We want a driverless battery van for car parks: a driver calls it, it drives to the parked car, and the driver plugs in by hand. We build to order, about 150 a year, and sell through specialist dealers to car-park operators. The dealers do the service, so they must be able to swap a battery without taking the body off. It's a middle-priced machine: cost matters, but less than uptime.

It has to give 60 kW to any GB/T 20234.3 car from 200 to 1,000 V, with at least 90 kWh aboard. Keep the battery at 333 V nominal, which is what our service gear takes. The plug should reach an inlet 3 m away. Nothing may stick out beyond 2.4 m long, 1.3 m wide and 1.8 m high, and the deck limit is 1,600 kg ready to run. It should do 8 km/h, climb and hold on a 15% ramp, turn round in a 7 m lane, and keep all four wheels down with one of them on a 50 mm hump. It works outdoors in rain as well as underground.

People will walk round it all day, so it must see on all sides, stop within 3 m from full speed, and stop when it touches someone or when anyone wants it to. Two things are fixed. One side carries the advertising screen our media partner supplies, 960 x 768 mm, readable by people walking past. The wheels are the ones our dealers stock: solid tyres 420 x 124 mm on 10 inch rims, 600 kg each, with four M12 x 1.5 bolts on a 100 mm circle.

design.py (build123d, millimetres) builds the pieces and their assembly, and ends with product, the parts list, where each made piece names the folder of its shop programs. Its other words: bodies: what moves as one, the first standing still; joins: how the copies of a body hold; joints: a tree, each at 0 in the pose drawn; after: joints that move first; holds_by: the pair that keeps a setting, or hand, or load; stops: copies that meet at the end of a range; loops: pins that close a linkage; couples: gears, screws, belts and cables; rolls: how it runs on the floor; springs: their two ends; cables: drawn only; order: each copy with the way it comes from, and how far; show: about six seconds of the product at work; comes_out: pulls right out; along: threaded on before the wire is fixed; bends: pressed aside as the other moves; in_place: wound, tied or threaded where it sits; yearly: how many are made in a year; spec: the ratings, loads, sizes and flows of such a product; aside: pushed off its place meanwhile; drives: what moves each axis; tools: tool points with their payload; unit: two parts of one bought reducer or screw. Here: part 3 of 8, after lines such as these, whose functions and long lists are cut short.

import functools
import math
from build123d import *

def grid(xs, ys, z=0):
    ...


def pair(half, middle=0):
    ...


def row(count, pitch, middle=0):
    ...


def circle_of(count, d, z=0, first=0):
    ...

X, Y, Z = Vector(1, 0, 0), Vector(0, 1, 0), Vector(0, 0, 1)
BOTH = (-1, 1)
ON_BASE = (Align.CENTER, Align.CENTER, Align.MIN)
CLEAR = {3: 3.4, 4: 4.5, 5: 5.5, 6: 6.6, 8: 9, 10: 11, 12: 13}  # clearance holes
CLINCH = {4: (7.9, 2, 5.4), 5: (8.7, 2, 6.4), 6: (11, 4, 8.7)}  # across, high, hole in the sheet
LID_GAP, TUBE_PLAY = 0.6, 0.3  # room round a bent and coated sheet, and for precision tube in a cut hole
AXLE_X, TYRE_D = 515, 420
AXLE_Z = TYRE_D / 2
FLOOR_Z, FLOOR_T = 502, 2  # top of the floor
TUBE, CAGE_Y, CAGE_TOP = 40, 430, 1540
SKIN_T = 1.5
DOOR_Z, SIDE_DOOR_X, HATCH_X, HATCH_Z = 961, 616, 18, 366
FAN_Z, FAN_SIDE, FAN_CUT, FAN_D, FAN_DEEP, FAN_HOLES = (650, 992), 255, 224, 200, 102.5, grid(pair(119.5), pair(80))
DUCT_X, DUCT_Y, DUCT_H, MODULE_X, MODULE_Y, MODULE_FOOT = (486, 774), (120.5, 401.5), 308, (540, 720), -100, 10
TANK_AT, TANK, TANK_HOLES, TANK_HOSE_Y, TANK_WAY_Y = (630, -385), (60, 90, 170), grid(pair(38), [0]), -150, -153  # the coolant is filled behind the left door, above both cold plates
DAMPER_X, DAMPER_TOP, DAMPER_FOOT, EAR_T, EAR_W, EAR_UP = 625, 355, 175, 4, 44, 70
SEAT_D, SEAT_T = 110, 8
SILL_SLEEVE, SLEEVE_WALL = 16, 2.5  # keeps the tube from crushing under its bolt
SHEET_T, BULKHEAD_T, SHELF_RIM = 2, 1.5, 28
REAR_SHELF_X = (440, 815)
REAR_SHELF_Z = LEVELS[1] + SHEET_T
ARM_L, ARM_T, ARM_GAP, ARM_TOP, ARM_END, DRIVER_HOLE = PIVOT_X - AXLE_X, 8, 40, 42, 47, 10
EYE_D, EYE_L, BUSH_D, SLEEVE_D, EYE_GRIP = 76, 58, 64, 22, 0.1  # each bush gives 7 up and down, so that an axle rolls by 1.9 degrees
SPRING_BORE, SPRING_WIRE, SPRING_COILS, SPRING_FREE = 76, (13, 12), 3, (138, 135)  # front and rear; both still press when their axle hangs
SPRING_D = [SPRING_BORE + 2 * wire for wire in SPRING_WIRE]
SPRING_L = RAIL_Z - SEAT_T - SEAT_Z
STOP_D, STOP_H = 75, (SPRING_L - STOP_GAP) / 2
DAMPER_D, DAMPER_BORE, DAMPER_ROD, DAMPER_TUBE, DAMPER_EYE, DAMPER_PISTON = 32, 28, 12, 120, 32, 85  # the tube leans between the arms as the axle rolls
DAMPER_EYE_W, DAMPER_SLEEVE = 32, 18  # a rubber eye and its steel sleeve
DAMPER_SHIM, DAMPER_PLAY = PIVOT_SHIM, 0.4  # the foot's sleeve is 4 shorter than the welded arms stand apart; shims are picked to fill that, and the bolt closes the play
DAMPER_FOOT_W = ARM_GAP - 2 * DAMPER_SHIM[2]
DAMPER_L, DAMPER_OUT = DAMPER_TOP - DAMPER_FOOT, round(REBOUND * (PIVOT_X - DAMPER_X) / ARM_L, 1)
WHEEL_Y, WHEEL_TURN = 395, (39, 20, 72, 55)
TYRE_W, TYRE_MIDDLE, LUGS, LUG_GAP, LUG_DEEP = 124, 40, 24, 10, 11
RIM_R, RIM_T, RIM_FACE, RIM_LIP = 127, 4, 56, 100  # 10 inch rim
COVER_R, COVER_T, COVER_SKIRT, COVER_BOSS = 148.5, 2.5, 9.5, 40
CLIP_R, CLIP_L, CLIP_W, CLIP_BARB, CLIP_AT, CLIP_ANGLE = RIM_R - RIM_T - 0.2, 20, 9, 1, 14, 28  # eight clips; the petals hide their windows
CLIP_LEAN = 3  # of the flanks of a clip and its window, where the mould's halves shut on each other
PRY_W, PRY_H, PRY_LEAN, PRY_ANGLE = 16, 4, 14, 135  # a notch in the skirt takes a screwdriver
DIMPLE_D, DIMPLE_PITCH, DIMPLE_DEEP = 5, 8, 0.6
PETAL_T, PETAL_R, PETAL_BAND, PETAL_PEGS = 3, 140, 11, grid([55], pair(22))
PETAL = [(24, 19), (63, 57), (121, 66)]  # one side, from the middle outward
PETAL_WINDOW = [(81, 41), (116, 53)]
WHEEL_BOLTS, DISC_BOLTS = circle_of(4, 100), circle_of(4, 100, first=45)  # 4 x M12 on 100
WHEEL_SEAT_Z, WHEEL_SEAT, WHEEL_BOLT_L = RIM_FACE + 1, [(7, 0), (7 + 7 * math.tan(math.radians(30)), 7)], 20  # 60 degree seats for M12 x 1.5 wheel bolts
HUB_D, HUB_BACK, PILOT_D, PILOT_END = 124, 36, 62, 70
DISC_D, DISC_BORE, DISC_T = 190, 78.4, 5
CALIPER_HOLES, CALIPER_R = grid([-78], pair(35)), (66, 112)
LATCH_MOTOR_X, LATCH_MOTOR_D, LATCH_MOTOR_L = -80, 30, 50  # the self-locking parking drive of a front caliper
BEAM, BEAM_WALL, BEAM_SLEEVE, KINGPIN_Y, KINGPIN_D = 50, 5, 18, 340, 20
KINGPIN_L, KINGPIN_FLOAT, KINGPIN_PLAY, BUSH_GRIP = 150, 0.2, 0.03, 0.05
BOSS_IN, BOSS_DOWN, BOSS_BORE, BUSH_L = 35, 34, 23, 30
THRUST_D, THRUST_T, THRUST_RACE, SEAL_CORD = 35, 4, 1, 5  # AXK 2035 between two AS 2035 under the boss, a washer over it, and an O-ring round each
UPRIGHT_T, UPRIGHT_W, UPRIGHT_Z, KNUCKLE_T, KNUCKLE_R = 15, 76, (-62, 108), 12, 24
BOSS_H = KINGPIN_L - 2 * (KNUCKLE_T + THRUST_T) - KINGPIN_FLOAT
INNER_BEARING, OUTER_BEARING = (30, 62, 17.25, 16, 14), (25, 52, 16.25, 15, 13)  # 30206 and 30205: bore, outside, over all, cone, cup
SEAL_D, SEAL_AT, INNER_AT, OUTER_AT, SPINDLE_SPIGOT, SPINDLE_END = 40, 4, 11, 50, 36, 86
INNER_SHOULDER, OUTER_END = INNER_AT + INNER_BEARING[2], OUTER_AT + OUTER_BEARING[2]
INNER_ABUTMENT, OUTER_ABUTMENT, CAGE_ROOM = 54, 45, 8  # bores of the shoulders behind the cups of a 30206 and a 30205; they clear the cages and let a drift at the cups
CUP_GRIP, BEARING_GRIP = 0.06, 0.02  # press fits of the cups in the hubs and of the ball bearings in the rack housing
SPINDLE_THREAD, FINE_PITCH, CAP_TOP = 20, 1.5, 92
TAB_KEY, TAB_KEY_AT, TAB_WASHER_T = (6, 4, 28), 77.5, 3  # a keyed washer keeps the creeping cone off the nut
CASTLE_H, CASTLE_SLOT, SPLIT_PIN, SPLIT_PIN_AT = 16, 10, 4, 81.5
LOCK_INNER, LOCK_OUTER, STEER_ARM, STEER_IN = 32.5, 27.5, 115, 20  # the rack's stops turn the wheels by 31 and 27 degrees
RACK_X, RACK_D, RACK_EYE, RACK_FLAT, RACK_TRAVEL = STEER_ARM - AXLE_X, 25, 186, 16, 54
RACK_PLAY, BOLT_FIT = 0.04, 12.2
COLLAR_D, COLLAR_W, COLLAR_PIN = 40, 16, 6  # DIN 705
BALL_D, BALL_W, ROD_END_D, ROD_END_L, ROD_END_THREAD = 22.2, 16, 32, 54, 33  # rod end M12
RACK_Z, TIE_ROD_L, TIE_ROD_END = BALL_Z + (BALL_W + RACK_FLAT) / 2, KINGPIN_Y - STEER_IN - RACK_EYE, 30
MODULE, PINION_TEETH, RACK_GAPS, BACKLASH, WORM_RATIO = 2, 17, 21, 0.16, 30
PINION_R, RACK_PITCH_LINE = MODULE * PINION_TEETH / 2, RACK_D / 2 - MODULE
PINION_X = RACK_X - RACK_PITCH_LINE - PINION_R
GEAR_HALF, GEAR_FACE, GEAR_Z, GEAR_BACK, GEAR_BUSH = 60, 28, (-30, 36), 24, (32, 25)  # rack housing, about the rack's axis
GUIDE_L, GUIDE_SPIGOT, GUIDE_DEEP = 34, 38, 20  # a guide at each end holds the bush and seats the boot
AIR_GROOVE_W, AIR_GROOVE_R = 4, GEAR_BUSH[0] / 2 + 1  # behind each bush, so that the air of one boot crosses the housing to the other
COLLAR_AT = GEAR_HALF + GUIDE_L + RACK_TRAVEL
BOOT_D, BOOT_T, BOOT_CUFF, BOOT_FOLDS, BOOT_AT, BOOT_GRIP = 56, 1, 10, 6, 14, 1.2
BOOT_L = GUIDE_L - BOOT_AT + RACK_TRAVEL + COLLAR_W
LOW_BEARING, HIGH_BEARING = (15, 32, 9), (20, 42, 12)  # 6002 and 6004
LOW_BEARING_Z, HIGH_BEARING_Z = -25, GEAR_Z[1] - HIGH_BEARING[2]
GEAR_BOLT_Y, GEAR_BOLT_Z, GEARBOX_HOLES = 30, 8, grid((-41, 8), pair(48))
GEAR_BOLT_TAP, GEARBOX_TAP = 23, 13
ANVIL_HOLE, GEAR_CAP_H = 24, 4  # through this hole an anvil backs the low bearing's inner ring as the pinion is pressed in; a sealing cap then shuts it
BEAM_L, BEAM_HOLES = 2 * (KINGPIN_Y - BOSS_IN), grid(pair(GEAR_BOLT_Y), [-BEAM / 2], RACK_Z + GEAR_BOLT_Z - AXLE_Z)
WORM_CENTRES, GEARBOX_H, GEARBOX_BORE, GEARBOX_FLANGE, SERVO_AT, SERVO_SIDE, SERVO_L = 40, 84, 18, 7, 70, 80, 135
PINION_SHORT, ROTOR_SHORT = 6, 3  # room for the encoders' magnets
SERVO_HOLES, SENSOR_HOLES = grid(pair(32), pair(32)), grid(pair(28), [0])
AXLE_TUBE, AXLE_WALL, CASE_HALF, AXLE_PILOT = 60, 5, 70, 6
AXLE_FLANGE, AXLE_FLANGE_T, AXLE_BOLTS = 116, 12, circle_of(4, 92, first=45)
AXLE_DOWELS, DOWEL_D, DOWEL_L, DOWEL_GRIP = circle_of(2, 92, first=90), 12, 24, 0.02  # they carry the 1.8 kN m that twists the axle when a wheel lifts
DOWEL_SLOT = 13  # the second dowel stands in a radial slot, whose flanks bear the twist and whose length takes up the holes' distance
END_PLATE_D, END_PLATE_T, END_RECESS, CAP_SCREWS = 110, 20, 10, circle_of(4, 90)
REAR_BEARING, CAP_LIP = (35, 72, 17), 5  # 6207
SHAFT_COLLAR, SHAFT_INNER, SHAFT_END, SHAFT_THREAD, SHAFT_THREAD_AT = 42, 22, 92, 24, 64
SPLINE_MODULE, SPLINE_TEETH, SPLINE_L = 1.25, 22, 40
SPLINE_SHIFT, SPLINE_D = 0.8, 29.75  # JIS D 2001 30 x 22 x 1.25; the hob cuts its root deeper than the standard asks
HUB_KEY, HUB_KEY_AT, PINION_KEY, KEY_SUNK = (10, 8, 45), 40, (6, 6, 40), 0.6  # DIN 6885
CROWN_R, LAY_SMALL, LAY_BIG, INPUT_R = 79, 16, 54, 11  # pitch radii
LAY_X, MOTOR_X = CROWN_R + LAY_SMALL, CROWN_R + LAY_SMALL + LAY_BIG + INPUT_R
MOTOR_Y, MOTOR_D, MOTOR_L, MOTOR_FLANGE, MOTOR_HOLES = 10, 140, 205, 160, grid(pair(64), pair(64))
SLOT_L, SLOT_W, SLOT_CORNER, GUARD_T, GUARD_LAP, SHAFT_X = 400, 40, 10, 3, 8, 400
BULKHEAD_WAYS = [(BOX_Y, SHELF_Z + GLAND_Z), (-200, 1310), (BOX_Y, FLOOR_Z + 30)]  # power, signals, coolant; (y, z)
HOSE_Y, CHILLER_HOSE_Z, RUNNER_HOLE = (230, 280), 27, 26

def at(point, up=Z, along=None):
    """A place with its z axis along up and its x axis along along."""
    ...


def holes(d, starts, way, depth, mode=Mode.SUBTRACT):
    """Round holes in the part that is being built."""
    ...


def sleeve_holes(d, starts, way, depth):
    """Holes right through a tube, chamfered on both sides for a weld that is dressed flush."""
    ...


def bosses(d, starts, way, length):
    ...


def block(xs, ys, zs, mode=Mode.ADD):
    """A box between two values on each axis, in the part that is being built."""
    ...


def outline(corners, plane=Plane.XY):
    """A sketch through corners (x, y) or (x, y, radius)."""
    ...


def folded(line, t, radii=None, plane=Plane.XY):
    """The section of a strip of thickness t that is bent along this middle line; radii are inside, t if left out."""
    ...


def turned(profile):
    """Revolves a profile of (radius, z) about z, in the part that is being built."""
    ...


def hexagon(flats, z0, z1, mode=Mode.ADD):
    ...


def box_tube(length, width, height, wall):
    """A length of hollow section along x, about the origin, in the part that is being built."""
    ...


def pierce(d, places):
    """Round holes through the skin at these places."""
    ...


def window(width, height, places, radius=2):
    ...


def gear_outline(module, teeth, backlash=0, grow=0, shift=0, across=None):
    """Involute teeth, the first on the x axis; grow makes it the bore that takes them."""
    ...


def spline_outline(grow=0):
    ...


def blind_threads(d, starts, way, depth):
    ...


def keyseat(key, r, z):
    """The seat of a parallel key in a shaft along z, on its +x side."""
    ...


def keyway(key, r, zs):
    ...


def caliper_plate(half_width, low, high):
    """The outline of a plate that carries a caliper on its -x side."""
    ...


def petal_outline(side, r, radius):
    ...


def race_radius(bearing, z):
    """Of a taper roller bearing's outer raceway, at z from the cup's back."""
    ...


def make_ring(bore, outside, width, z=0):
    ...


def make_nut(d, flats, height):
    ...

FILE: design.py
def make_rear_shelf():
    x0, x1 = REAR_SHELF_X[0] + SHEET_T / 2, REAR_SHELF_X[1] - SHEET_T / 2
    bottom, rim = REAR_SHELF_Z - SHEET_T / 2, REAR_SHELF_Z + SHELF_RIM
    with BuildPart() as shelf:
        extrude(folded([(x0, rim), (x0, bottom), (x1, bottom), (x1, rim)], SHEET_T, plane=Plane.XZ), CAGE_Y + 10, both=True)
        holes(CLINCH[6][2], [foot.position for foot in MODULE_FEET], -Z, SHEET_T)
        holes(CLINCH[5][2], [foot.position for foot in TANK_FEET], -Z, SHEET_T)
        holes(RUNNER_HOLE, [(TANK_AT[0], TANK_WAY_Y, REAR_SHELF_Z)], -Z, SHEET_T)
    return shelf.part


def make_duct():
    """One wall and half the roof of the duct that leads the modules' air to the upper fan; its x is 0 at the seam."""
    wall, top = (DUCT_X[1] - DUCT_X[0] - SKIN_T) / 2, DUCT_H - SKIN_T / 2
    with BuildPart() as duct:
        extrude(folded([(wall, 0), (wall, top), (0, top)], SKIN_T, plane=Plane.XZ), (DUCT_Y[1] - DUCT_Y[0]) / 2 - SKIN_T, both=True)
    return duct.part


def make_duct_inlet():
    with BuildPart() as plate:
        block(DUCT_X, (0, DUCT_H), (0, SKIN_T))
        window(75, DUCT_H - 30, [Pos(x, DUCT_H / 2 - 4) for x in MODULE_X], 4)
    return plate.part


def make_duct_outlet():
    with BuildPart() as plate:
        block(DUCT_X, (0, DUCT_H), (0, SKIN_T))
        holes(FAN_D - 8, [(SIDE_DOOR_X, FAN_Z[1] - REAR_SHELF_Z, 0)], Z, SKIN_T)
    return plate.part


def make_bulkhead():
    """Stands on the floor between the middle posts; its x is the product's y, and its y the height."""
    with BuildPart() as bulkhead:
        block(pair(CAGE_Y - TUBE / 2), (FLOOR_Z + 1, CAGE_TOP - TUBE), pair(BULKHEAD_T / 2))
        window(SLOT_L, SLOT_W, [Pos(way) for way in BULKHEAD_WAYS], SLOT_CORNER)
        pierce(CLINCH[4][2], [Pos(foot.position.Y, foot.position.Z) for foot in WALL_FEET])
    return bulkhead.part


# ---------------------------------------------------------------- Suspension
def make_arm(square):
    """The axle passes through the origin, the pivot is at +x, and the spring's seat lies on top."""
    damper = (DAMPER_X - AXLE_X, DAMPER_FOOT - AXLE_Z)
    with BuildPart() as arm:
        extrude(outline([(-46, ARM_TOP, 6), (-46, -46, 20), (damper[0], damper[1] - 28, 60), (ARM_L + ARM_END, -ARM_END, 44), (ARM_L + ARM_END, ARM_END, 44), (80, ARM_TOP)]), ARM_T / 2, both=True)
        holes(EYE_D + 0.2, [(ARM_L, 0, -ARM_T)], Z, 2 * ARM_T)
        holes(12.4, [(*damper, -ARM_T)], Z, 2 * ARM_T)
        with BuildSketch():
            RectangleRounded(BEAM + TUBE_PLAY, BEAM + TUBE_PLAY, 1.5 * BEAM_WALL) if square else Circle((AXLE_TUBE + TUBE_PLAY) / 2)
        extrude(amount=ARM_T, both=True, mode=Mode.SUBTRACT)
        if not square:
            holes(DRIVER_HOLE, [(x, y, -ARM_T) for x, y, z in AXLE_BOLTS], Z, 2 * ARM_T)  # a driver reaches the axle bolts through these
    return arm.part


def make_front_arm():
    return make_arm(square=True)


def make_rear_arm():
    return make_arm(square=False)


EYE_OUTSIDE = [(EYE_D / 2, EYE_L / 2), (EYE_D / 2, -EYE_L / 2)]
EYE_SEAT = (BUSH_D - EYE_GRIP) / 2
EYE_INSIDE = [(EYE_SEAT + 1, EYE_L / 2), (EYE_SEAT, EYE_L / 2 - 1), (EYE_SEAT, -EYE_L / 2)]


def make_arm_eye():
    with BuildPart() as eye:
        turned(EYE_OUTSIDE + EYE_INSIDE[::-1])
    return eye.part


def make_front_spring():
    return make_ring(SPRING_BORE, SPRING_D[0], SPRING_L)


def make_rear_spring():
    return make_ring(SPRING_BORE, SPRING_D[1], SPRING_L)


def make_bump_stop():
    with BuildPart() as stop:
        turned([(0, -SEAT_T), (5, -SEAT_T), (5, 0), (STOP_D / 2, 0), (STOP_D / 2, 12), (22, STOP_H, 5), (0, STOP_H)])
    return stop.part


def damper_eye(z, room):
    bosses(DAMPER_EYE, [(0, -DAMPER_EYE_W / 2, z)], Y, DAMPER_EYE_W)
    bosses(DAMPER_SLEEVE, [(0, (DAMPER_PLAY - room) / 2, z)], Y, room - DAMPER_PLAY)


def make_damper_tube():
    """Its eye is at the origin."""
    with BuildPart() as tube:
        damper_eye(0, DAMPER_FOOT_W)
        turned([(0, 8), (10, 8), (DAMPER_D / 2, 22), (DAMPER_D / 2, DAMPER_TUBE, 2), (0, DAMPER_TUBE)])
        holes(DAMPER_BORE + 0.1, [(0, 0, 30)], Z, DAMPER_PISTON + DAMPER_OUT - 30)
        holes(DAMPER_ROD + 0.1, [(0, 0, 30)], Z, DAMPER_TUBE)
        holes(12.1, [(0, -ARM_GAP, 0)], Y, 2 * ARM_GAP)
    return tube.part


def make_damper_rod():
    with BuildPart() as rod:
        damper_eye(DAMPER_L, TUBE)
        bosses(DAMPER_ROD, [(0, 0, DAMPER_PISTON)], Z, DAMPER_L - DAMPER_PISTON)
        bosses(DAMPER_BORE, [(0, 0, DAMPER_PISTON)], -Z, 14)
        holes(12.1, [(0, -ARM_GAP, DAMPER_L)], Y, 2 * ARM_GAP)
    return rod.part

# ---------------------------------------------------------------- Wheels
def make_tyre():
    r = TYRE_D / 2
    side = [(RIM_R, 50), (146, 50), (152, 54), (154, 59, 2), (160, 59, 2), (163, 58), (176, TYRE_W / 2 - 1.5), (177, TYRE_W / 2), (180, TYRE_W / 2), (181, TYRE_W / 2 - 1.5), (r - 5, 55, 5)]  # with a rib round the sidewall
    profile = [(p[0], TYRE_MIDDLE + p[1], *p[2:]) for p in side] + [(r + 0.4, TYRE_MIDDLE, 80)] + [(p[0], TYRE_MIDDLE - p[1], *p[2:]) for p in side[::-1]]
    with BuildPart() as groove:
        extrude(outline([(r - LUG_DEEP, 4), (r + 5, 4), (r + 5, 70), (r - 24, 70), (r - 24, 54), (r - LUG_DEEP, 44)], Plane.XZ), LUG_GAP / 2, both=True)
    with BuildPart() as tyre:
        turned(profile)
        with Locations(*[Pos(0, 0, TYRE_MIDDLE) * Rot(0, 0, 180 * k / LUGS) * Rot(180 * k, 0, 0) for k in range(2 * LUGS)]):
            add(groove.part, mode=Mode.SUBTRACT)
    return tyre.part


def make_rim():
    inner, (back, front), lip = RIM_R - RIM_T, (TYRE_MIDDLE - 50, TYRE_MIDDLE + 50), COVER_R - COVER_T - 0.05
    catch = RIM_LIP - CLIP_AT  # the cover's clips snap into a groove below this
    with BuildPart() as rim:
        turned([(inner, back - RIM_T), (lip, back - RIM_T), (lip, back), (RIM_R, back), (RIM_R, front), (lip, front), (lip, RIM_LIP - 1), (lip - 1, RIM_LIP),
                (lip - RIM_T, RIM_LIP), (lip - RIM_T, front + RIM_T), (inner + 1, front + RIM_T), (inner, front + RIM_T - 1),
                (inner, catch - 0.1), (inner + 1.2, catch - 1.3), (inner + 1.2, catch - 6), (inner, catch - 7)])
        turned([(PILOT_D / 2 + 0.1, RIM_FACE), (75, RIM_FACE), (100, RIM_FACE + 14), (RIM_R - 1, RIM_FACE + 14), (RIM_R - 1, RIM_FACE + 14 + RIM_T), (99, RIM_FACE + 14 + RIM_T), (74, RIM_FACE + RIM_T), (PILOT_D / 2 + 0.1, RIM_FACE + RIM_T)])
        bosses(28, [(x, y, RIM_FACE) for x, y, z in WHEEL_BOLTS], Z, RIM_T + 3)
        holes(2 * WHEEL_SEAT[0][0], WHEEL_BOLTS, Z, RIM_LIP)
        with Locations(*[(x, y, WHEEL_SEAT_Z) for x, y, z in WHEEL_BOLTS]):
            Cone(WHEEL_SEAT[0][0], *WHEEL_SEAT[1], align=ON_BASE, mode=Mode.SUBTRACT)
    return rim.part


def make_wheel_bolt():
    """Its cone begins at z = 0."""
    top = WHEEL_SEAT[1][1]
    with BuildPart() as bolt:
        turned([(0, -WHEEL_BOLT_L), (6, -WHEEL_BOLT_L), (6, 0), *WHEEL_SEAT, (0, top)])
        hexagon(17, top, top + 14)
    return bolt.part


def dimple_places():
    """A staggered field in each petal's window and in the wedge beside it."""
    field = [(DIMPLE_PITCH * 0.87 * i, DIMPLE_PITCH * (j + i % 2 / 2)) for i in range(12, 20) for j in range(-8, 9)]
    in_window = [(x, y, 0) for x, y in field if x > PETAL_WINDOW[0][0] + 4 and math.hypot(x, y) < PETAL_R - PETAL_BAND - 4 and abs(y) < 8 + x / 3]
    in_wedge = [Vector(x, y).rotate(Axis.Z, 45) for x, y in field if abs(y) < (x - 95) / 1.8 - 1]
    return [Rot(0, 0, 90 * k) * Pos(p) for k in range(4) for p in in_window + in_wedge]


COVER_INNER = COVER_R - COVER_T
COVER_SECTION = [(0, COVER_T), (COVER_R - 0.2, COVER_T, 4), (COVER_R, COVER_T - COVER_SKIRT), (COVER_INNER + 0.1, COVER_T - COVER_SKIRT), (COVER_INNER, 0, 1), (0, 0)]
CLIPS = [Rot(0, 0, 90 * k + side * CLIP_ANGLE) for k in range(4) for side in BOTH]
CLIP_BACK = [(CLIP_R - 0.4, COVER_T), (CLIP_R - 0.4, 0), (CLIP_R, -CLIP_AT), (CLIP_R + CLIP_BARB, -CLIP_AT - CLIP_BARB)]
CLIP_SECTION = [*CLIP_BACK[1:], (CLIP_R + CLIP_BARB - 0.1, -CLIP_AT - 2), (CLIP_R - 0.4, -CLIP_L), (CLIP_R - 1.8, -CLIP_L), (CLIP_R - 2.4, 0)]


def between_flanks(section):
    """A section of a clip or its window, between flanks that close in toward the clip's tip."""
    flank = [(CLIP_W / 2 + z * math.tan(math.radians(CLIP_LEAN)), z) for z in (-CLIP_L, COVER_T)]
    with BuildPart() as wedge:
        extrude(outline(section, Plane.XZ), CLIP_W, both=True)
        extrude(outline(flank + [(-y, z) for y, z in flank[::-1]], Plane.YZ), COVER_R, X, mode=Mode.INTERSECT)
    return wedge.part


def clip_window():
    """The room over a clip's barb, which the cavity's steel fills."""
    return between_flanks([*CLIP_BACK, (CLIP_R + 2.5, CLIP_BACK[-1][1]), (CLIP_R + 3.5, COVER_T)])


def pry_notch():
    with BuildPart() as notch:
        with BuildSketch():
            with Locations((COVER_R, 0)):
                Rectangle(10, PRY_W)
        extrude(amount=PRY_H, taper=PRY_LEAN)
    return Rot(0, 0, PRY_ANGLE) * Pos(0, 0, COVER_T - COVER_SKIRT) * notch.part


def make_wheel_cover():
    """Its inner face lies on z = 0."""
    clip, opening, notch = between_flanks(CLIP_SECTION), clip_window(), pry_notch()
    with BuildPart() as cover:
        turned(COVER_SECTION)
        with Locations(*CLIPS):
            add(opening, mode=Mode.SUBTRACT)
            add(clip)
        add(notch, mode=Mode.SUBTRACT)
        with BuildSketch(Plane.XY.offset(COVER_T)):
            RectangleRounded(COVER_BOSS, COVER_BOSS, 4)
        extrude(amount=1, taper=30)
        with BuildSketch():
            RectangleRounded(COVER_BOSS - 2, COVER_BOSS - 2, 3)
        extrude(amount=1, taper=30, mode=Mode.SUBTRACT)  # keeps the wall even
        with Locations(*[place * Pos(0, 0, COVER_T - DIMPLE_DEEP) for place in dimple_places()]):
            Cone(DIMPLE_D / 2 - DIMPLE_DEEP, DIMPLE_D / 2, DIMPLE_DEEP, align=ON_BASE, mode=Mode.SUBTRACT)
        holes(4.1, [Vector(p).rotate(Axis.Z, 90 * k) for k in range(4) for p in PETAL_PEGS], Z, COVER_T)
    return cover.part


def make_petal():
    with BuildPart() as petal:
        extrude(petal_outline(PETAL, PETAL_R, 7), PETAL_T, Z)
        chamfer(petal.edges().group_by(Axis.Z)[-1], 1)
        extrude(petal_outline(PETAL_WINDOW, PETAL_R - PETAL_BAND, 8), PETAL_T, Z, mode=Mode.SUBTRACT)
        bosses(4, PETAL_PEGS, -Z, COVER_T - 0.3)
    return petal.part


def make_brake_disc():
    with BuildPart() as disc:
        bosses(DISC_D, [(0, 0, HUB_BACK)], -Z, DISC_T)
        holes(DISC_BORE, [(0, 0, 0)], Z, HUB_BACK)
        holes(CLEAR[8], DISC_BOLTS, Z, HUB_BACK)
        holes(7, circle_of(12, 160), Z, HUB_BACK)  # they clear water from the pads
    return disc.part


def make_caliper():
    inner, outer = CALIPER_R
    with BuildPart() as caliper:
        with BuildSketch():
            Circle(outer)
            Circle(inner, mode=Mode.SUBTRACT)
            Rectangle(outer, 96, align=(Align.MAX, Align.CENTER), mode=Mode.INTERSECT)
        extrude(amount=HUB_BACK + 16)
        holes(DISC_D + 4, [(0, 0, HUB_BACK + 0.3)], -Z, DISC_T + 0.6)  # between the pads
        bosses(10, [(-outer + 8, 0, 0)], -Z, 10)  # hose union M10 x 1
        holes(10, CALIPER_HOLES, Z, 24)
    return caliper.part


def make_parking_caliper():
    with BuildPart() as caliper:
        add(make_caliper())
        bosses(LATCH_MOTOR_D, [(LATCH_MOTOR_X, 0, 0)], -Z, LATCH_MOTOR_L)
        with Locations((LATCH_MOTOR_X + 9, 0, -LATCH_MOTOR_L)):  # a spanner winds the drive back by this square
            Box(7, 7, 16)
    return caliper.part


# ---------------------------------------------------------------- Front axle
def make_front_beam():
    with BuildPart() as beam:
        box_tube(BEAM_L, BEAM, BEAM, BEAM_WALL)
        sleeve_holes(BEAM_SLEEVE, BEAM_HOLES, Y, BEAM)
    return beam.part


def make_beam_sleeve():
    return make_ring(BEAM_SLEEVE - 2 * SLEEVE_WALL, BEAM_SLEEVE, BEAM)


def make_kingpin_boss():
    """Grease goes in between the bushes, and leaves past the O-rings."""
    with BuildPart() as boss:
        block(pair(BEAM / 2), (-BOSS_IN, BEAM / 2), pair(BOSS_H / 2))
        holes(BOSS_BORE, [(0, 0, -BOSS_H / 2)], Z, BOSS_H)
        holes(GREASE_NIPPLE_D, [(0, 0, 0)], X, BEAM)
    return boss.part


def make_kingpin_bush():
    return make_ring(KINGPIN_D + 0.06, BOSS_BORE + BUSH_GRIP, BUSH_L, -BUSH_L)


def make_thrust_ring(t):
    return make_ring(KINGPIN_D + 0.1, THRUST_D, t)


def make_kingpin_seal():
    with BuildPart() as seal:
        Torus((THRUST_D + SEAL_CORD) / 2, SEAL_CORD / 2)
    return seal.part


GREASE_NIPPLE_D = 6  # thread, major diameter
GREASE_NIPPLE_DEEP = 5.5  # length of the thread
GREASE_NIPPLE_AF = 7  # hexagon, across flats
GREASE_NIPPLE_BODY = 3  # height of the hexagon
GREASE_NIPPLE_ANGLE = 0  # the head's lean from the thread's axis
GREASE_NIPPLE_Z = 3  # height at which the head's axis leaves the thread's
GREASE_NIPPLE_OUT = 0  # along the head's axis to its foot
GREASE_NIPPLE_HEAD = 6.5  # diameter of the head's bead, which the coupler grips


def make_grease_nipple():
    lean = math.radians(GREASE_NIPPLE_ANGLE)
    along = (math.sin(lean), 0, math.cos(lean))
    with BuildPart() as nipple:
        Cylinder(GREASE_NIPPLE_D / 2, GREASE_NIPPLE_DEEP, align=(Align.CENTER, Align.CENTER, Align.MAX))
        chamfer(nipple.edges().group_by(Axis.Z)[0], 0.6)
        with BuildSketch():
            RegularPolygon(GREASE_NIPPLE_AF / 2, 6, major_radius=False, rotation=30)  # a flat faces +x
        extrude(amount=GREASE_NIPPLE_BODY)
        with BuildSketch(Plane(origin=(0, 0, GREASE_NIPPLE_Z), x_dir=(along[2], 0, -along[0]), z_dir=(0, -1, 0))):  # half the head
            f = GREASE_NIPPLE_OUT
            Polygon((0, 0), (3, 0), (3, f), (2.45, f + 1.4), (2.45, f + 2.8), (GREASE_NIPPLE_HEAD / 2, f + 3.8), (GREASE_NIPPLE_HEAD / 2, f + 4.9), (1.6, f + 7.5), (0, f + 7.5), align=None)
        revolve(axis=Axis((0, 0, GREASE_NIPPLE_Z), along))
        with Locations(Plane(origin=(0, 0, GREASE_NIPPLE_Z), x_dir=(along[2], 0, -along[0]), z_dir=along).offset(GREASE_NIPPLE_OUT + 7.5)):
            Cylinder(1, 1, mode=Mode.SUBTRACT)
            with Locations((0, 0, -0.9)):
                Sphere(0.9)  # the ball that closes it
        with Locations((0, 0, -GREASE_NIPPLE_DEEP)):
            Cylinder(1.25, GREASE_NIPPLE_DEEP + GREASE_NIPPLE_Z, align=(Align.CENTER, Align.CENTER, Align.MIN), mode=Mode.SUBTRACT)
    return nipple.part


def make_kingpin():
    """Its head bears on z = 0."""
    r = (KINGPIN_D - KINGPIN_PLAY) / 2
    with BuildPart() as pin:
        turned([(0, 14), (15, 14), (15, 0), (r, 0), (r, -KINGPIN_L), (8, -KINGPIN_L), (8, -KINGPIN_L - 22), (0, -KINGPIN_L - 22)])
        hexagon(10, 5, 14, Mode.SUBTRACT)
    return pin.part


def make_upright():
    with BuildPart() as upright:
        extrude(caliper_plate(UPRIGHT_W / 2, *UPRIGHT_Z), UPRIGHT_T, -Z)
        with BuildSketch():
            with Locations((LATCH_MOTOR_X - LATCH_MOTOR_D / 2, 0)):
                SlotCenterToCenter(LATCH_MOTOR_D, LATCH_MOTOR_D + 2)  # for the caliper's parking drive
        extrude(amount=-UPRIGHT_T, mode=Mode.SUBTRACT)
        holes(SPINDLE_SPIGOT + 0.2, [(0, 0, 0)], -Z, UPRIGHT_T)
        holes(CLEAR[10], CALIPER_HOLES, -Z, UPRIGHT_T)
    return upright.part


KNUCKLE_REACH = WHEEL_Y - UPRIGHT_T - KINGPIN_Y


def make_knuckle_ear():
    """The kingpin is at the origin, the upright at +y."""
    with BuildPart() as ear:
        extrude(outline([(-30, KNUCKLE_REACH), (-KNUCKLE_R, -KNUCKLE_R, 20), (KNUCKLE_R, -KNUCKLE_R, 20), (30, KNUCKLE_REACH)]), KNUCKLE_T / 2, both=True)
        holes(KINGPIN_D, [(0, 0, -KNUCKLE_T)], Z, 2 * KNUCKLE_T)
    return ear.part


def make_steering_arm():
    x, y = STEER_ARM, -STEER_IN
    with BuildPart() as arm:
        extrude(outline([(-30, KNUCKLE_REACH), (-KNUCKLE_R, -KNUCKLE_R, 20), (30, -KNUCKLE_R, 60), (x + 12, y - 21, 14), (x + 21, y + 12, 14), (30, 15, 15), (30, KNUCKLE_REACH)]), KNUCKLE_T / 2, both=True)
        holes(KINGPIN_D, [(0, 0, -KNUCKLE_T)], Z, 2 * KNUCKLE_T)
        holes(BOLT_FIT, [(x, y, -KNUCKLE_T)], Z, 2 * KNUCKLE_T)
    return arm.part


SPINDLE_THREAD_AT = OUTER_END - 3
SPINDLE_FRONT = [(9, SPINDLE_END), (10, SPINDLE_END - 1), (10, SPINDLE_THREAD_AT), (12, SPINDLE_THREAD_AT), (12.49, SPINDLE_THREAD_AT - 0.5), (12.49, 42), (14.99, 30), (14.99, INNER_AT),
                 (SEAL_D / 2 - 1, INNER_AT), (SEAL_D / 2, INNER_AT - 1), (SEAL_D / 2, 3), (24, 3), (24, 0)]
SPINDLE_BACK = [(SPINDLE_SPIGOT / 2 - 2, -UPRIGHT_T), (SPINDLE_SPIGOT / 2, 2 - UPRIGHT_T), (SPINDLE_SPIGOT / 2, 0), (24, 0)]


def make_spindle():
    with BuildPart() as spindle:
        turned([(0, SPINDLE_END), *SPINDLE_FRONT, *SPINDLE_BACK[-2::-1], (0, -UPRIGHT_T)])
        keyseat(TAB_KEY, SPINDLE_THREAD / 2, TAB_KEY_AT)
        holes(SPLIT_PIN, [(0, -SPINDLE_THREAD, SPLIT_PIN_AT)], Y, 2 * SPINDLE_THREAD)
    return spindle.part


def make_tab_washer():
    with BuildPart() as washer:
        add(make_ring(SPINDLE_THREAD + 0.3, 36, TAB_WASHER_T))
        block((SPINDLE_THREAD / 2 - 2, SPINDLE_THREAD / 2 + 2), pair(TAB_KEY[0] / 2 - 0.2), (0, TAB_WASHER_T))
    return washer.part


def make_castle_nut():
    with BuildPart() as nut:
        add(make_nut(SPINDLE_THREAD, 30, CASTLE_H))
        with Locations(*[Pos(0, 0, CASTLE_SLOT) * Rot(0, 0, 60 * k) for k in range(3)]):
            Box(SPLIT_PIN + 0.5, 40, CASTLE_H, align=ON_BASE, mode=Mode.SUBTRACT)
    return nut.part


def make_split_pin():
    """Its eye bears on z = 0; its legs are drawn before they are spread."""
    with BuildPart() as pin:
        bosses(SPLIT_PIN - 0.1, [(0, 0, 1)], -Z, 37)
        bosses(7, [(-1.8, 0, 3.5)], X, 3.6)
    return pin.part


HUB_FRONT = [(PILOT_D / 2 - 1, PILOT_END), (PILOT_D / 2, PILOT_END - 1), (PILOT_D / 2, RIM_FACE), (HUB_D / 2 - 1, RIM_FACE), (HUB_D / 2, RIM_FACE - 1), (HUB_D / 2, HUB_BACK)]
FRONT_HUB_BACK = [(38, SEAL_AT), (39, SEAL_AT + 1), (39, HUB_BACK), (HUB_D / 2, HUB_BACK)]
INNER_SEAT, OUTER_SEAT = ((bearing[1] - CUP_GRIP) / 2 for bearing in (INNER_BEARING, OUTER_BEARING))
FRONT_HUB_OUTER_BORE = [(OUTER_SEAT + 1, PILOT_END), (OUTER_SEAT, PILOT_END - 1), (OUTER_SEAT, OUTER_AT), (OUTER_ABUTMENT / 2, OUTER_AT), (OUTER_ABUTMENT / 2, INNER_SHOULDER + CAGE_ROOM)]
FRONT_HUB_INNER_BORE = [(INNER_SEAT + 1, SEAL_AT), (INNER_SEAT, SEAL_AT + 1), (INNER_SEAT, INNER_SHOULDER),
                        (INNER_ABUTMENT / 2, INNER_SHOULDER), (INNER_ABUTMENT / 2, INNER_SHOULDER + CAGE_ROOM), FRONT_HUB_OUTER_BORE[-1]]


def make_front_hub():
    with BuildPart() as hub:
        turned(HUB_FRONT + FRONT_HUB_BACK[-2::-1] + FRONT_HUB_INNER_BORE + FRONT_HUB_OUTER_BORE[-2::-1])
        holes(12, WHEEL_BOLTS, Z, RIM_FACE)
        holes(8, DISC_BOLTS, Z, RIM_FACE)
    return hub.part


def make_cup(bearing):
    """The outer ring of a taper roller bearing, with its back on z = 0."""
    outside, width = bearing[1] / 2, bearing[4]
    with BuildPart() as cup:
        turned([(race_radius(bearing, 0), 0), (outside, 0, 1), (outside, width), (race_radius(bearing, width), width)])
    return cup.part


def make_cone(bearing):
    """The inner ring with its rollers and cage."""
    bore, back, front = bearing[0] / 2, bearing[2], bearing[2] - bearing[3]
    roller = lambda z: race_radius(bearing, z) - 0.04
    with BuildPart() as cone:
        turned([(bore, front), (bore + 4, front), (bore + 4, 3), (roller(3), 3), (roller(back - 3), back - 3), (bore + 7, back - 3), (bore + 7, back), (bore, back, 1)])
    return cone.part


def make_hub_cap():
    r, foot = OUTER_BEARING[1] / 2 + 0.15, PILOT_END - 5  # its rubber skin is squeezed in the bore
    with BuildPart() as cap:
        turned([(r - 1, foot), (r, foot), (r, PILOT_END), (r + 2, PILOT_END), (r + 2, PILOT_END + 1), (r, PILOT_END + 1), (r - 2, CAP_TOP, 5), (0, CAP_TOP), (0, CAP_TOP - 1), (r - 3, CAP_TOP - 1, 4), (r - 1, PILOT_END + 1)])
    return cap.part


def make_flange_nut(d, flats, flange, height, edge=3):
    with BuildPart() as nut:
        hexagon(flats, 0, height)
        bosses(flange, [(0, 0, 0)], Z, edge)
        holes(d, [(0, 0, 0)], Z, height)
    return nut.part


# ---------------------------------------------------------------- Steering gear; the origin is on the rack's axis, or on the pinion's at that height
RACK_HALF = RACK_EYE + 14
RACK_FLAT_AT = RACK_EYE - 19
COLLAR_PINS = grid([0], pair(COLLAR_AT + COLLAR_W / 2), -RACK_D / 2)


def make_rack():
    slope, tip, root = math.tan(math.radians(20)), -RACK_D / 2 - 1, 1.25 * MODULE - RACK_PITCH_LINE
    half = lambda x: math.pi * MODULE / 4 + BACKLASH / 4 - (x + RACK_PITCH_LINE) * slope
    with BuildPart() as rack:
        bosses(RACK_D - RACK_PLAY, [(0, -RACK_HALF, 0)], Y, 2 * RACK_HALF)
        for y in row(RACK_GAPS, math.pi * MODULE):
            extrude(outline([(tip, y - half(tip)), (root, y - half(root)), (root, y + half(root)), (tip, y + half(tip))]), RACK_D, both=True, mode=Mode.SUBTRACT)
        for end in BOTH:
            for face in BOTH:
                block(pair(RACK_D), (end * RACK_FLAT_AT, end * RACK_HALF), (face * RACK_FLAT / 2, face * RACK_D), Mode.SUBTRACT)
        holes(BOLT_FIT, grid([0], pair(RACK_EYE), -RACK_D), Z, 2 * RACK_D)
        holes(COLLAR_PIN, COLLAR_PINS, Z, RACK_D)
    return rack.part


PINION_TOP, PINION_KEY_AT = GEAR_Z[1] + GEARBOX_H - PINION_SHORT, GEAR_Z[1] + GEARBOX_H / 2
PINION_UPPER = [(GEARBOX_BORE / 2 - 1, PINION_TOP), (GEARBOX_BORE / 2 - 0.01, PINION_TOP - 1), (GEARBOX_BORE / 2 - 0.01, GEAR_Z[1] + 1), (9.5, GEAR_Z[1] + 1), (10.005, GEAR_Z[1] + 0.5), (10.005, HIGH_BEARING_Z),
                (12.5, HIGH_BEARING_Z), (12.5, GEAR_FACE / 2), (PINION_R + MODULE, GEAR_FACE / 2), (PINION_R + MODULE, -GEAR_FACE / 2)]
PINION_LOWER = [(7, LOW_BEARING_Z), (7.505, LOW_BEARING_Z + 0.5), (7.505, LOW_BEARING_Z + LOW_BEARING[2]), (9.5, LOW_BEARING_Z + LOW_BEARING[2]), (9.5, -GEAR_FACE / 2), (PINION_R + MODULE, -GEAR_FACE / 2)]


def make_pinion():
    with BuildPart() as pinion:
        turned([(0, PINION_TOP), *PINION_UPPER[:-2], *PINION_LOWER[-2::-1], (0, LOW_BEARING_Z)])
        extrude(gear_outline(MODULE, PINION_TEETH, BACKLASH / 2), GEAR_FACE / 2, both=True)
        keyseat(PINION_KEY, GEARBOX_BORE / 2, PINION_KEY_AT)
    return pinion.part


def make_key(key):
    with BuildPart() as piece:
        with BuildSketch(Plane((0, 0, 0), Z, X)):
            SlotOverall(key[2], key[0])
        extrude(amount=key[1])
    return piece.part


GEAR_FRONT, GEAR_RACK = BEAM / 2 - AXLE_X - PINION_X, RACK_X - PINION_X
PINION_ROOM = 2 * (PINION_R + MODULE) + 2


def make_rack_housing():
    top = GEAR_Z[1]
    with BuildPart() as housing:
        block((GEAR_FRONT, GEAR_RACK + GEAR_BACK), pair(GEAR_HALF), GEAR_Z)
        holes(GUIDE_SPIGOT, [(GEAR_RACK, -GEAR_HALF, 0)], Y, 2 * GEAR_HALF)
        holes(HIGH_BEARING[1] - BEARING_GRIP, [(0, 0, top)], -Z, HIGH_BEARING[2])
        holes(PINION_ROOM, [(0, 0, top)], -Z, top - LOW_BEARING_Z - LOW_BEARING[2])
        holes(LOW_BEARING[1] - BEARING_GRIP, [(0, 0, top)], -Z, top - LOW_BEARING_Z)
        holes(ANVIL_HOLE, [(0, 0, top)], -Z, top - GEAR_Z[0])
        blind_threads(6, [(x, y, top) for x, y, z in GEARBOX_HOLES], -Z, GEARBOX_TAP)
        blind_threads(12, [(GEAR_FRONT, y, GEAR_BOLT_Z) for y in pair(GEAR_BOLT_Y)], X, GEAR_BOLT_TAP)
    return housing.part


def make_gear_cap():
    """Its closed face lies on z = 0."""
    r = ANVIL_HOLE / 2 + 0.15  # its rubber skin is squeezed in the bore
    with BuildPart() as cap:
        turned([(0, 0), (r, 0), (r, GEAR_CAP_H - 0.8), (r - 0.6, GEAR_CAP_H), (r - 1.5, GEAR_CAP_H), (r - 1.5, 1.5), (0, 1.5)])
    return cap.part


GUIDE_SEAT = (GUIDE_SPIGOT + BUSH_GRIP) / 2
GUIDE_OUTSIDE = [(GUIDE_SEAT - 0.5, -GUIDE_DEEP), (GUIDE_SEAT, 1 - GUIDE_DEEP), (GUIDE_SEAT, 0), (COLLAR_D / 2, 0), (COLLAR_D / 2, GUIDE_L)]


def make_rack_guide():
    """Its shoulder bears on z = 0."""
    with BuildPart() as guide:
        turned([(GEAR_BUSH[0] / 2, -GUIDE_DEEP), *GUIDE_OUTSIDE, (GEAR_BUSH[0] / 2, GUIDE_L)])
        block((0, AIR_GROOVE_R), pair(AIR_GROOVE_W / 2), (-GUIDE_DEEP, GUIDE_L), Mode.SUBTRACT)
    return guide.part


def make_rack_boot():
    """One cuff is stretched over the guide, the other over the collar; their clips are not drawn."""
    seat = (COLLAR_D - BOOT_GRIP) / 2
    folds = row(2 * BOOT_FOLDS + 1, (BOOT_L - 2 * BOOT_CUFF) / (2 * BOOT_FOLDS), BOOT_L / 2)
    inside = [(seat, 0), (seat, BOOT_CUFF), *((BOOT_D / 2 - 2 * BOOT_T if k % 2 else seat + 1, z) for k, z in enumerate(folds[1:-1], 1)), (seat, BOOT_L - BOOT_CUFF), (seat, BOOT_L)]
    with BuildPart() as boot:
        turned(inside + [(r + 2 * BOOT_T, z) for r, z in inside[::-1]])
    return boot.part


def make_bearing_ring(bearing, inner):
    bore, outside, width = bearing
    edge, land, top = (bore / 2, 0.34 * bore + 0.16 * outside, 0.16 * bore + 0.34 * outside)
    gap = 0 if inner else 0.1
    race = [(land + gap, 0), (land + gap, width / 4 - gap), (top + gap, width / 4 - gap), (top + gap, 3 * width / 4 + gap), (land + gap, 3 * width / 4 + gap), (land + gap, width)]  # the balls go with the inner ring
    with BuildPart() as ring:
        turned(race + [(edge if inner else outside / 2, z) for z in (width, 0)])
    return ring.part


def make_rack_collar():
    with BuildPart() as collar:
        add(make_ring(RACK_D, COLLAR_D, COLLAR_W))
        holes(COLLAR_PIN, [(0, -COLLAR_D, COLLAR_W / 2)], Y, 2 * COLLAR_D)
    return collar.part


def make_collar_pin():
    r, wall = COLLAR_PIN / 2, 1.2
    with BuildPart() as pin:
        turned([(r - wall, 0), (r - wall / 2, 0), (r, -1.3), (r, 1.3 - COLLAR_D), (r - wall / 2, -COLLAR_D), (r - wall, -COLLAR_D)])
        block(pair(0.36), (0, -COLLAR_PIN), (0, -COLLAR_D), Mode.SUBTRACT)  # its slot lies in the line of the load
    return pin.part


def make_rod_end():
    """Its ball is at the origin and its stud along x."""
    with BuildPart() as end:
        bosses(ROD_END_D, [(0, 0, -6)], Z, 12)
        bosses(12, [(0, 0, 0)], X, ROD_END_L)
        Sphere(BALL_D / 2 + 0.03, mode=Mode.SUBTRACT)
    return end.part


def make_rod_ball():
    with BuildPart() as ball:
        Sphere(BALL_D / 2)
        block(pair(BALL_D), pair(BALL_D), pair(BALL_W / 2), Mode.INTERSECT)
        holes(12, [(0, 0, -BALL_W)], Z, 2 * BALL_W)
    return ball.part


TIE_ROD_HALF, TIE_ROD_D, TIE_ROD_TAP = TIE_ROD_L / 2 - TIE_ROD_END, 20, 27


def make_tie_rod():
    with BuildPart() as rod:
        bosses(TIE_ROD_D, [(0, 0, -TIE_ROD_HALF)], Z, 2 * TIE_ROD_HALF)
        chamfer(rod.edges().filter_by(GeomType.CIRCLE), 1)
        for end in BOTH:
            blind_threads(12, [(0, 0, end * TIE_ROD_HALF)], -end * Z, TIE_ROD_TAP)
    return rod.part


def make_steering_gearbox():
    """Its flange stands on z = 0; the worm lies along y."""
    middle = GEARBOX_H / 2
    with BuildPart() as case:
        with BuildSketch():
            RectangleRounded(98, 112, 8)
        extrude(amount=GEARBOX_FLANGE)
        extrude(outline([(-40, -40, 14), (68, -40, 8), (68, 40, 8), (-40, 40, 14)]), GEARBOX_H, Z)
        bosses(44, [(WORM_CENTRES, 0, middle)], Y, SERVO_AT)
        block(pair(SERVO_SIDE / 2, WORM_CENTRES), (SERVO_AT - 10, SERVO_AT), pair(SERVO_SIDE / 2, middle))
        holes(66, [(0, 0, middle - 12)], Z, 24)
        holes(30.1, [(0, 0, 0)], Z, GEARBOX_H)
        holes(22.1, [(WORM_CENTRES, -34, middle)], Y, 120)
        holes(CLEAR[6], GEARBOX_HOLES, Z, GEARBOX_FLANGE)
        holes(6, [(WORM_CENTRES + x, SERVO_AT, middle + y) for x, y, z in SERVO_HOLES], -Y, 10)
        holes(4, [(x, y, GEARBOX_H) for x, y, z in SENSOR_HOLES], -Z, 8)
    return case.part


def make_worm_wheel():
    with BuildPart() as wheel:
        bosses(30, [(0, 0, 2)], Z, GEARBOX_H - 4)
        bosses(2 * WORM_CENTRES - 22.4, [(0, 0, GEARBOX_H / 2 - 11.9)], Z, 23.8)
        holes(GEARBOX_BORE, [(0, 0, 0)], Z, GEARBOX_H)
        keyway(PINION_KEY, GEARBOX_BORE / 2, (0, GEARBOX_H))
    return wheel.part


def make_worm():
    """z = 0 is the face that the motor is bolted to."""
    with BuildPart() as worm:
        bosses(22, [(0, 0, -0.1)], -Z, SERVO_AT + 33.8)
        holes(14, [(0, 0, 0)], -Z, 32)
        block((0, 9.2), pair(2.5), (0, -32), Mode.SUBTRACT)
    return worm.part


def make_servo():
    half = SERVO_SIDE / 2
    with BuildPart() as servo:
        extrude(outline([(x, y, 5) for x, y in ((-half, -half), (half, -half), (half, half), (-half, half))]), 8, Z)
        with BuildSketch():
            RegularPolygon(half - 2, 8, major_radius=False, rotation=22.5)
        extrude(amount=SERVO_L)
        bosses(16, [(0, 0, SERVO_L - 50), (0, 0, SERVO_L - 20)], X, half + 12)  # power and encoder sockets
        holes(41, [(0, 0, 19.9)], Z, 60.2)
        holes(14.1, [(0, 0, 0)], Z, 110)
        holes(CLEAR[6], SERVO_HOLES, Z, 8)
    return servo.part


def make_servo_rotor():
    with BuildPart() as rotor:
        bosses(14, [(0, 0, -30)], Z, 138)
        bosses(40, [(0, 0, 20)], Z, 60)
        block((0, 9), pair(2.5), (-6, -28))  # key
    return rotor.part


def make_encoder(screws):
    """A magnetic encoder that looks at a shaft's end from z = 0."""
    with BuildPart() as encoder:
        with BuildSketch():
            SlotCenterToCenter(2 * screws[1][0], 14)
        extrude(amount=3)
        bosses(44, [(0, 0, 0)], Z, 22)
        bosses(10, [(0, 0, 12)], Y, 30)
        holes(CLEAR[4], screws, Z, 3)
    return encoder.part


def make_magnet(gap):
    """Sits on the shaft's end, this far under its encoder."""
    with BuildPart() as magnet:
        bosses(10, [(0, 0, -gap)], Z, gap - 0.3)
    return magnet.part


# ---------------------------------------------------------------- Rear axle; heights as for the wheels
AXLE_TUBE_L = WHEEL_Y - END_PLATE_T - CASE_HALF + AXLE_PILOT
BEARING_END = REAR_BEARING[2] - END_RECESS


def make_axle_tube():
    with BuildPart() as tube:
        bosses(AXLE_TUBE, [(0, 0, 0)], -Z, AXLE_TUBE_L)
        holes(AXLE_TUBE - 2 * AXLE_WALL, [(0, 0, 0)], -Z, AXLE_TUBE_L)
    return tube.part


def make_axle_flange():
    with BuildPart() as flange:
        bosses(AXLE_FLANGE, [(0, 0, 0)], Z, AXLE_FLANGE_T)
        holes(AXLE_TUBE + TUBE_PLAY, [(0, 0, 0)], Z, AXLE_FLANGE_T)
        holes(CLEAR[10], AXLE_BOLTS, Z, AXLE_FLANGE_T)
        holes(DOWEL_D + DOWEL_GRIP, AXLE_DOWELS[:1], Z, AXLE_FLANGE_T)
        with BuildSketch():
            with Locations(AXLE_DOWELS[1]):
                SlotOverall(DOWEL_SLOT, DOWEL_D + DOWEL_GRIP, rotation=90)
        extrude(amount=AXLE_FLANGE_T, mode=Mode.SUBTRACT)
    return flange.part


def make_axle_dowel():
    with BuildPart() as dowel:
        bosses(DOWEL_D, [(0, 0, -DOWEL_L / 2)], Z, DOWEL_L)
        chamfer(dowel.edges().filter_by(GeomType.CIRCLE), 1)
    return dowel.part

def make_axle_end():
    with BuildPart() as plate:
        extrude(caliper_plate(END_PLATE_D / 2, *pair(END_PLATE_D / 2)), END_PLATE_T, -Z)
        holes(AXLE_TUBE - 2 * AXLE_WALL, [(0, 0, 0)], -Z, END_PLATE_T)
        holes(REAR_BEARING[1], [(0, 0, 0)], -Z, END_RECESS)
        holes(8, CAP_SCREWS, -Z, END_PLATE_T)
        holes(DRIVER_HOLE, AXLE_BOLTS, -Z, END_PLATE_T)
        holes(CLEAR[10], CALIPER_HOLES, -Z, END_PLATE_T)
    return plate.part


CAP_OUTSIDE = [(END_PLATE_D / 2 - 1, 0.1), (END_PLATE_D / 2 - 1, BEARING_END + CAP_LIP)]
CAP_INSIDE = [(REAR_BEARING[1] / 2 + 0.5, 0.1), (REAR_BEARING[1] / 2, 0.6), (REAR_BEARING[1] / 2, BEARING_END), (30, BEARING_END), (30, BEARING_END + CAP_LIP)]


def make_bearing_cap():
    with BuildPart() as cap:
        turned(CAP_OUTSIDE + CAP_INSIDE[::-1])
        holes(CLEAR[8], CAP_SCREWS, Z, HUB_BACK)
    return cap.part


SHAFT_TIP, SPLINE_R, SEAT_R = SHAFT_INNER - WHEEL_Y, SPLINE_D / 2, REAR_BEARING[0] / 2
SHAFT_OUTER = [(SHAFT_THREAD / 2 - 1, SHAFT_END), (SHAFT_THREAD / 2, SHAFT_END - 1), (SHAFT_THREAD / 2, SHAFT_THREAD_AT), (SEAT_R - 1, SHAFT_THREAD_AT), (SEAT_R - 0.01, SHAFT_THREAD_AT - 1), (SEAT_R - 0.01, BEARING_END + 1),
               (SEAT_R + 0.005, BEARING_END), (SEAT_R + 0.005, -END_RECESS), (SHAFT_COLLAR / 2, -END_RECESS), (SHAFT_COLLAR / 2, -END_RECESS - 8)]
SHAFT_INBOARD = [(SPLINE_R, SHAFT_TIP), (SPLINE_R, SHAFT_TIP + SPLINE_L), (12, SHAFT_TIP + SPLINE_L), (12, SHAFT_TIP + SPLINE_L + 14), (SPLINE_R, SHAFT_TIP + SPLINE_L + 14),
                 (SPLINE_R, -END_RECESS - 30), (SHAFT_COLLAR / 2, -END_RECESS - 8)]


def make_half_shaft():
    with BuildPart() as shaft:
        turned([(0, SHAFT_END), *SHAFT_OUTER, *SHAFT_INBOARD[-2:1:-1], (0, SHAFT_TIP + SPLINE_L)])
        extrude(Pos(0, 0, SHAFT_TIP) * spline_outline(), SPLINE_L, Z)
        keyseat(HUB_KEY, SEAT_R, HUB_KEY_AT)
    return shaft.part


REAR_HUB_BACK = [(23, BEARING_END), (23, 22), (28, 28), (38, 28), (39, 29), (39, HUB_BACK), (HUB_D / 2, HUB_BACK)]
REAR_HUB_BORE = [(SEAT_R + 0.5, BEARING_END), (SEAT_R, BEARING_END + 0.5), (SEAT_R, PILOT_END)]


def make_rear_hub():
    with BuildPart() as hub:
        turned(HUB_FRONT + REAR_HUB_BACK[-2::-1] + REAR_HUB_BORE)
        keyway(HUB_KEY, SEAT_R, (0, PILOT_END))
        holes(12, WHEEL_BOLTS, Z, RIM_FACE)
        holes(8, DISC_BOLTS, Z, RIM_FACE)
    return hub.part


def make_reducer():
    """The axle is its z axis, and the motor lies at -x, on its +z side."""
    motor = [Vector(-MOTOR_X, 0, MOTOR_Y) + p for p in MOTOR_HOLES]
    with BuildPart() as case:
        for grow, z0, z1 in ((0, -62, MOTOR_Y - 10), (7, -36, -26)):  # the case, and the flange where its halves meet
            with BuildSketch(Plane.XY.offset(z0)):
                Circle(92 + grow)
                with Locations((-MOTOR_X, 0)):
                    Circle(55 + grow)
                Polygon((-21, 89.5 + grow), (-MOTOR_X - 13, 53.4 + grow), (-MOTOR_X - 13, -53.4 - grow), (-21, -89.5 - grow), align=None)
            extrude(amount=z1 - z0)
        turned([(0, -CASE_HALF), (AXLE_FLANGE / 2, -CASE_HALF), (AXLE_FLANGE / 2, -62), (72, -62), (72, 25), (AXLE_FLANGE / 2, 50), (AXLE_FLANGE / 2, CASE_HALF), (0, CASE_HALF)])
        with BuildSketch(Plane.XY.offset(MOTOR_Y)):
            with Locations((-MOTOR_X, 0)):
                RectangleRounded(MOTOR_FLANGE, MOTOR_FLANGE, 16)
        extrude(amount=-18)
        bosses(16, [(0, 80, -12), (0, -98, -12)], Y, 18)  # breather and drain plug
        for x, r, z0, z1 in ((0, CROWN_R + 4, -54, -28), (-LAY_X, LAY_BIG + 3, -28, -6), (-LAY_X, LAY_SMALL + 3, -54, -28), (0, 37, -54, 54), (0, 56, -28, 30), (0, 28.1, -CASE_HALF, CASE_HALF),
                             (-LAY_X, 10.1, -59, -2), (-MOTOR_X, INPUT_R + 3, -28, -6), (-MOTOR_X, 8.1, -42, -28), (-MOTOR_X, 16.1, -6, MOTOR_Y)):
            holes(2 * r, [(x, 0, z0)], Z, z1 - z0)
        for end in BOTH:
            holes(AXLE_TUBE + 0.2, [(0, 0, end * CASE_HALF)], -end * Z, AXLE_PILOT + 0.5)
            holes(10, [(x, y, end * CASE_HALF) for x, y, z in AXLE_BOLTS], -end * Z, 15)
            holes(DOWEL_D - DOWEL_GRIP, [(x, y, end * CASE_HALF) for x, y, z in AXLE_DOWELS], -end * Z, DOWEL_L / 2)
        holes(8, motor, -Z, 16)
    return case.part


def make_crown_wheel():
    """With the differential's cage."""
    with BuildPart() as crown:
        turned([(21.1, -62), (28, -62), (28, -53.9), (CROWN_R - 0.1, -53.9), (CROWN_R - 0.1, -31), (36, -31), (36, 53.9), (28, 53.9), (28, 62), (21.1, 62), (21.1, 24), (32, 24), (32, -24), (21.1, -24)])
        bosses(14, [(0, -34, 0)], Y, 68)  # cross pin
        for side in BOTH:
            with Locations(at((0, side * 29, 0), -side * Y)):
                Cone(13, 9, 10, align=ON_BASE)  # planet
    return crown.part


def make_side_gear():
    with BuildPart() as gear:
        turned([(0, 7.1), (8, 7.1), (8, 10), (17, 10), (29, 16), (29, 23.9), (21, 23.9), (21, 62), (0, 62)])
        extrude(Pos(0, 0, SHAFT_INNER - 1) * spline_outline(0.04), 62, Z, mode=Mode.SUBTRACT)
    return gear.part


def make_lay_gear():
    with BuildPart() as gear:
        turned([(0, -58.9), (10, -58.9), (10, -53.9), (LAY_SMALL - 0.1, -53.9), (LAY_SMALL - 0.1, -27), (LAY_BIG - 0.1, -27), (LAY_BIG - 0.1, -8), (10, -8), (10, -2.1), (0, -2.1)])
    return gear.part


def make_input_pinion():
    """z = 0 is the face that the motor is bolted to."""
    with BuildPart() as pinion:
        turned([(0, -51.9), (8, -51.9), (8, -37.9), (INPUT_R - 0.1, -37.9), (INPUT_R - 0.1, -15.9), (16, -15.9), (16, -0.1), (0, -0.1)])
        extrude(Pos(0, 0, -14) * gear_outline(1, 20, grow=0.05), 14, Z, mode=Mode.SUBTRACT)
    return pinion.part
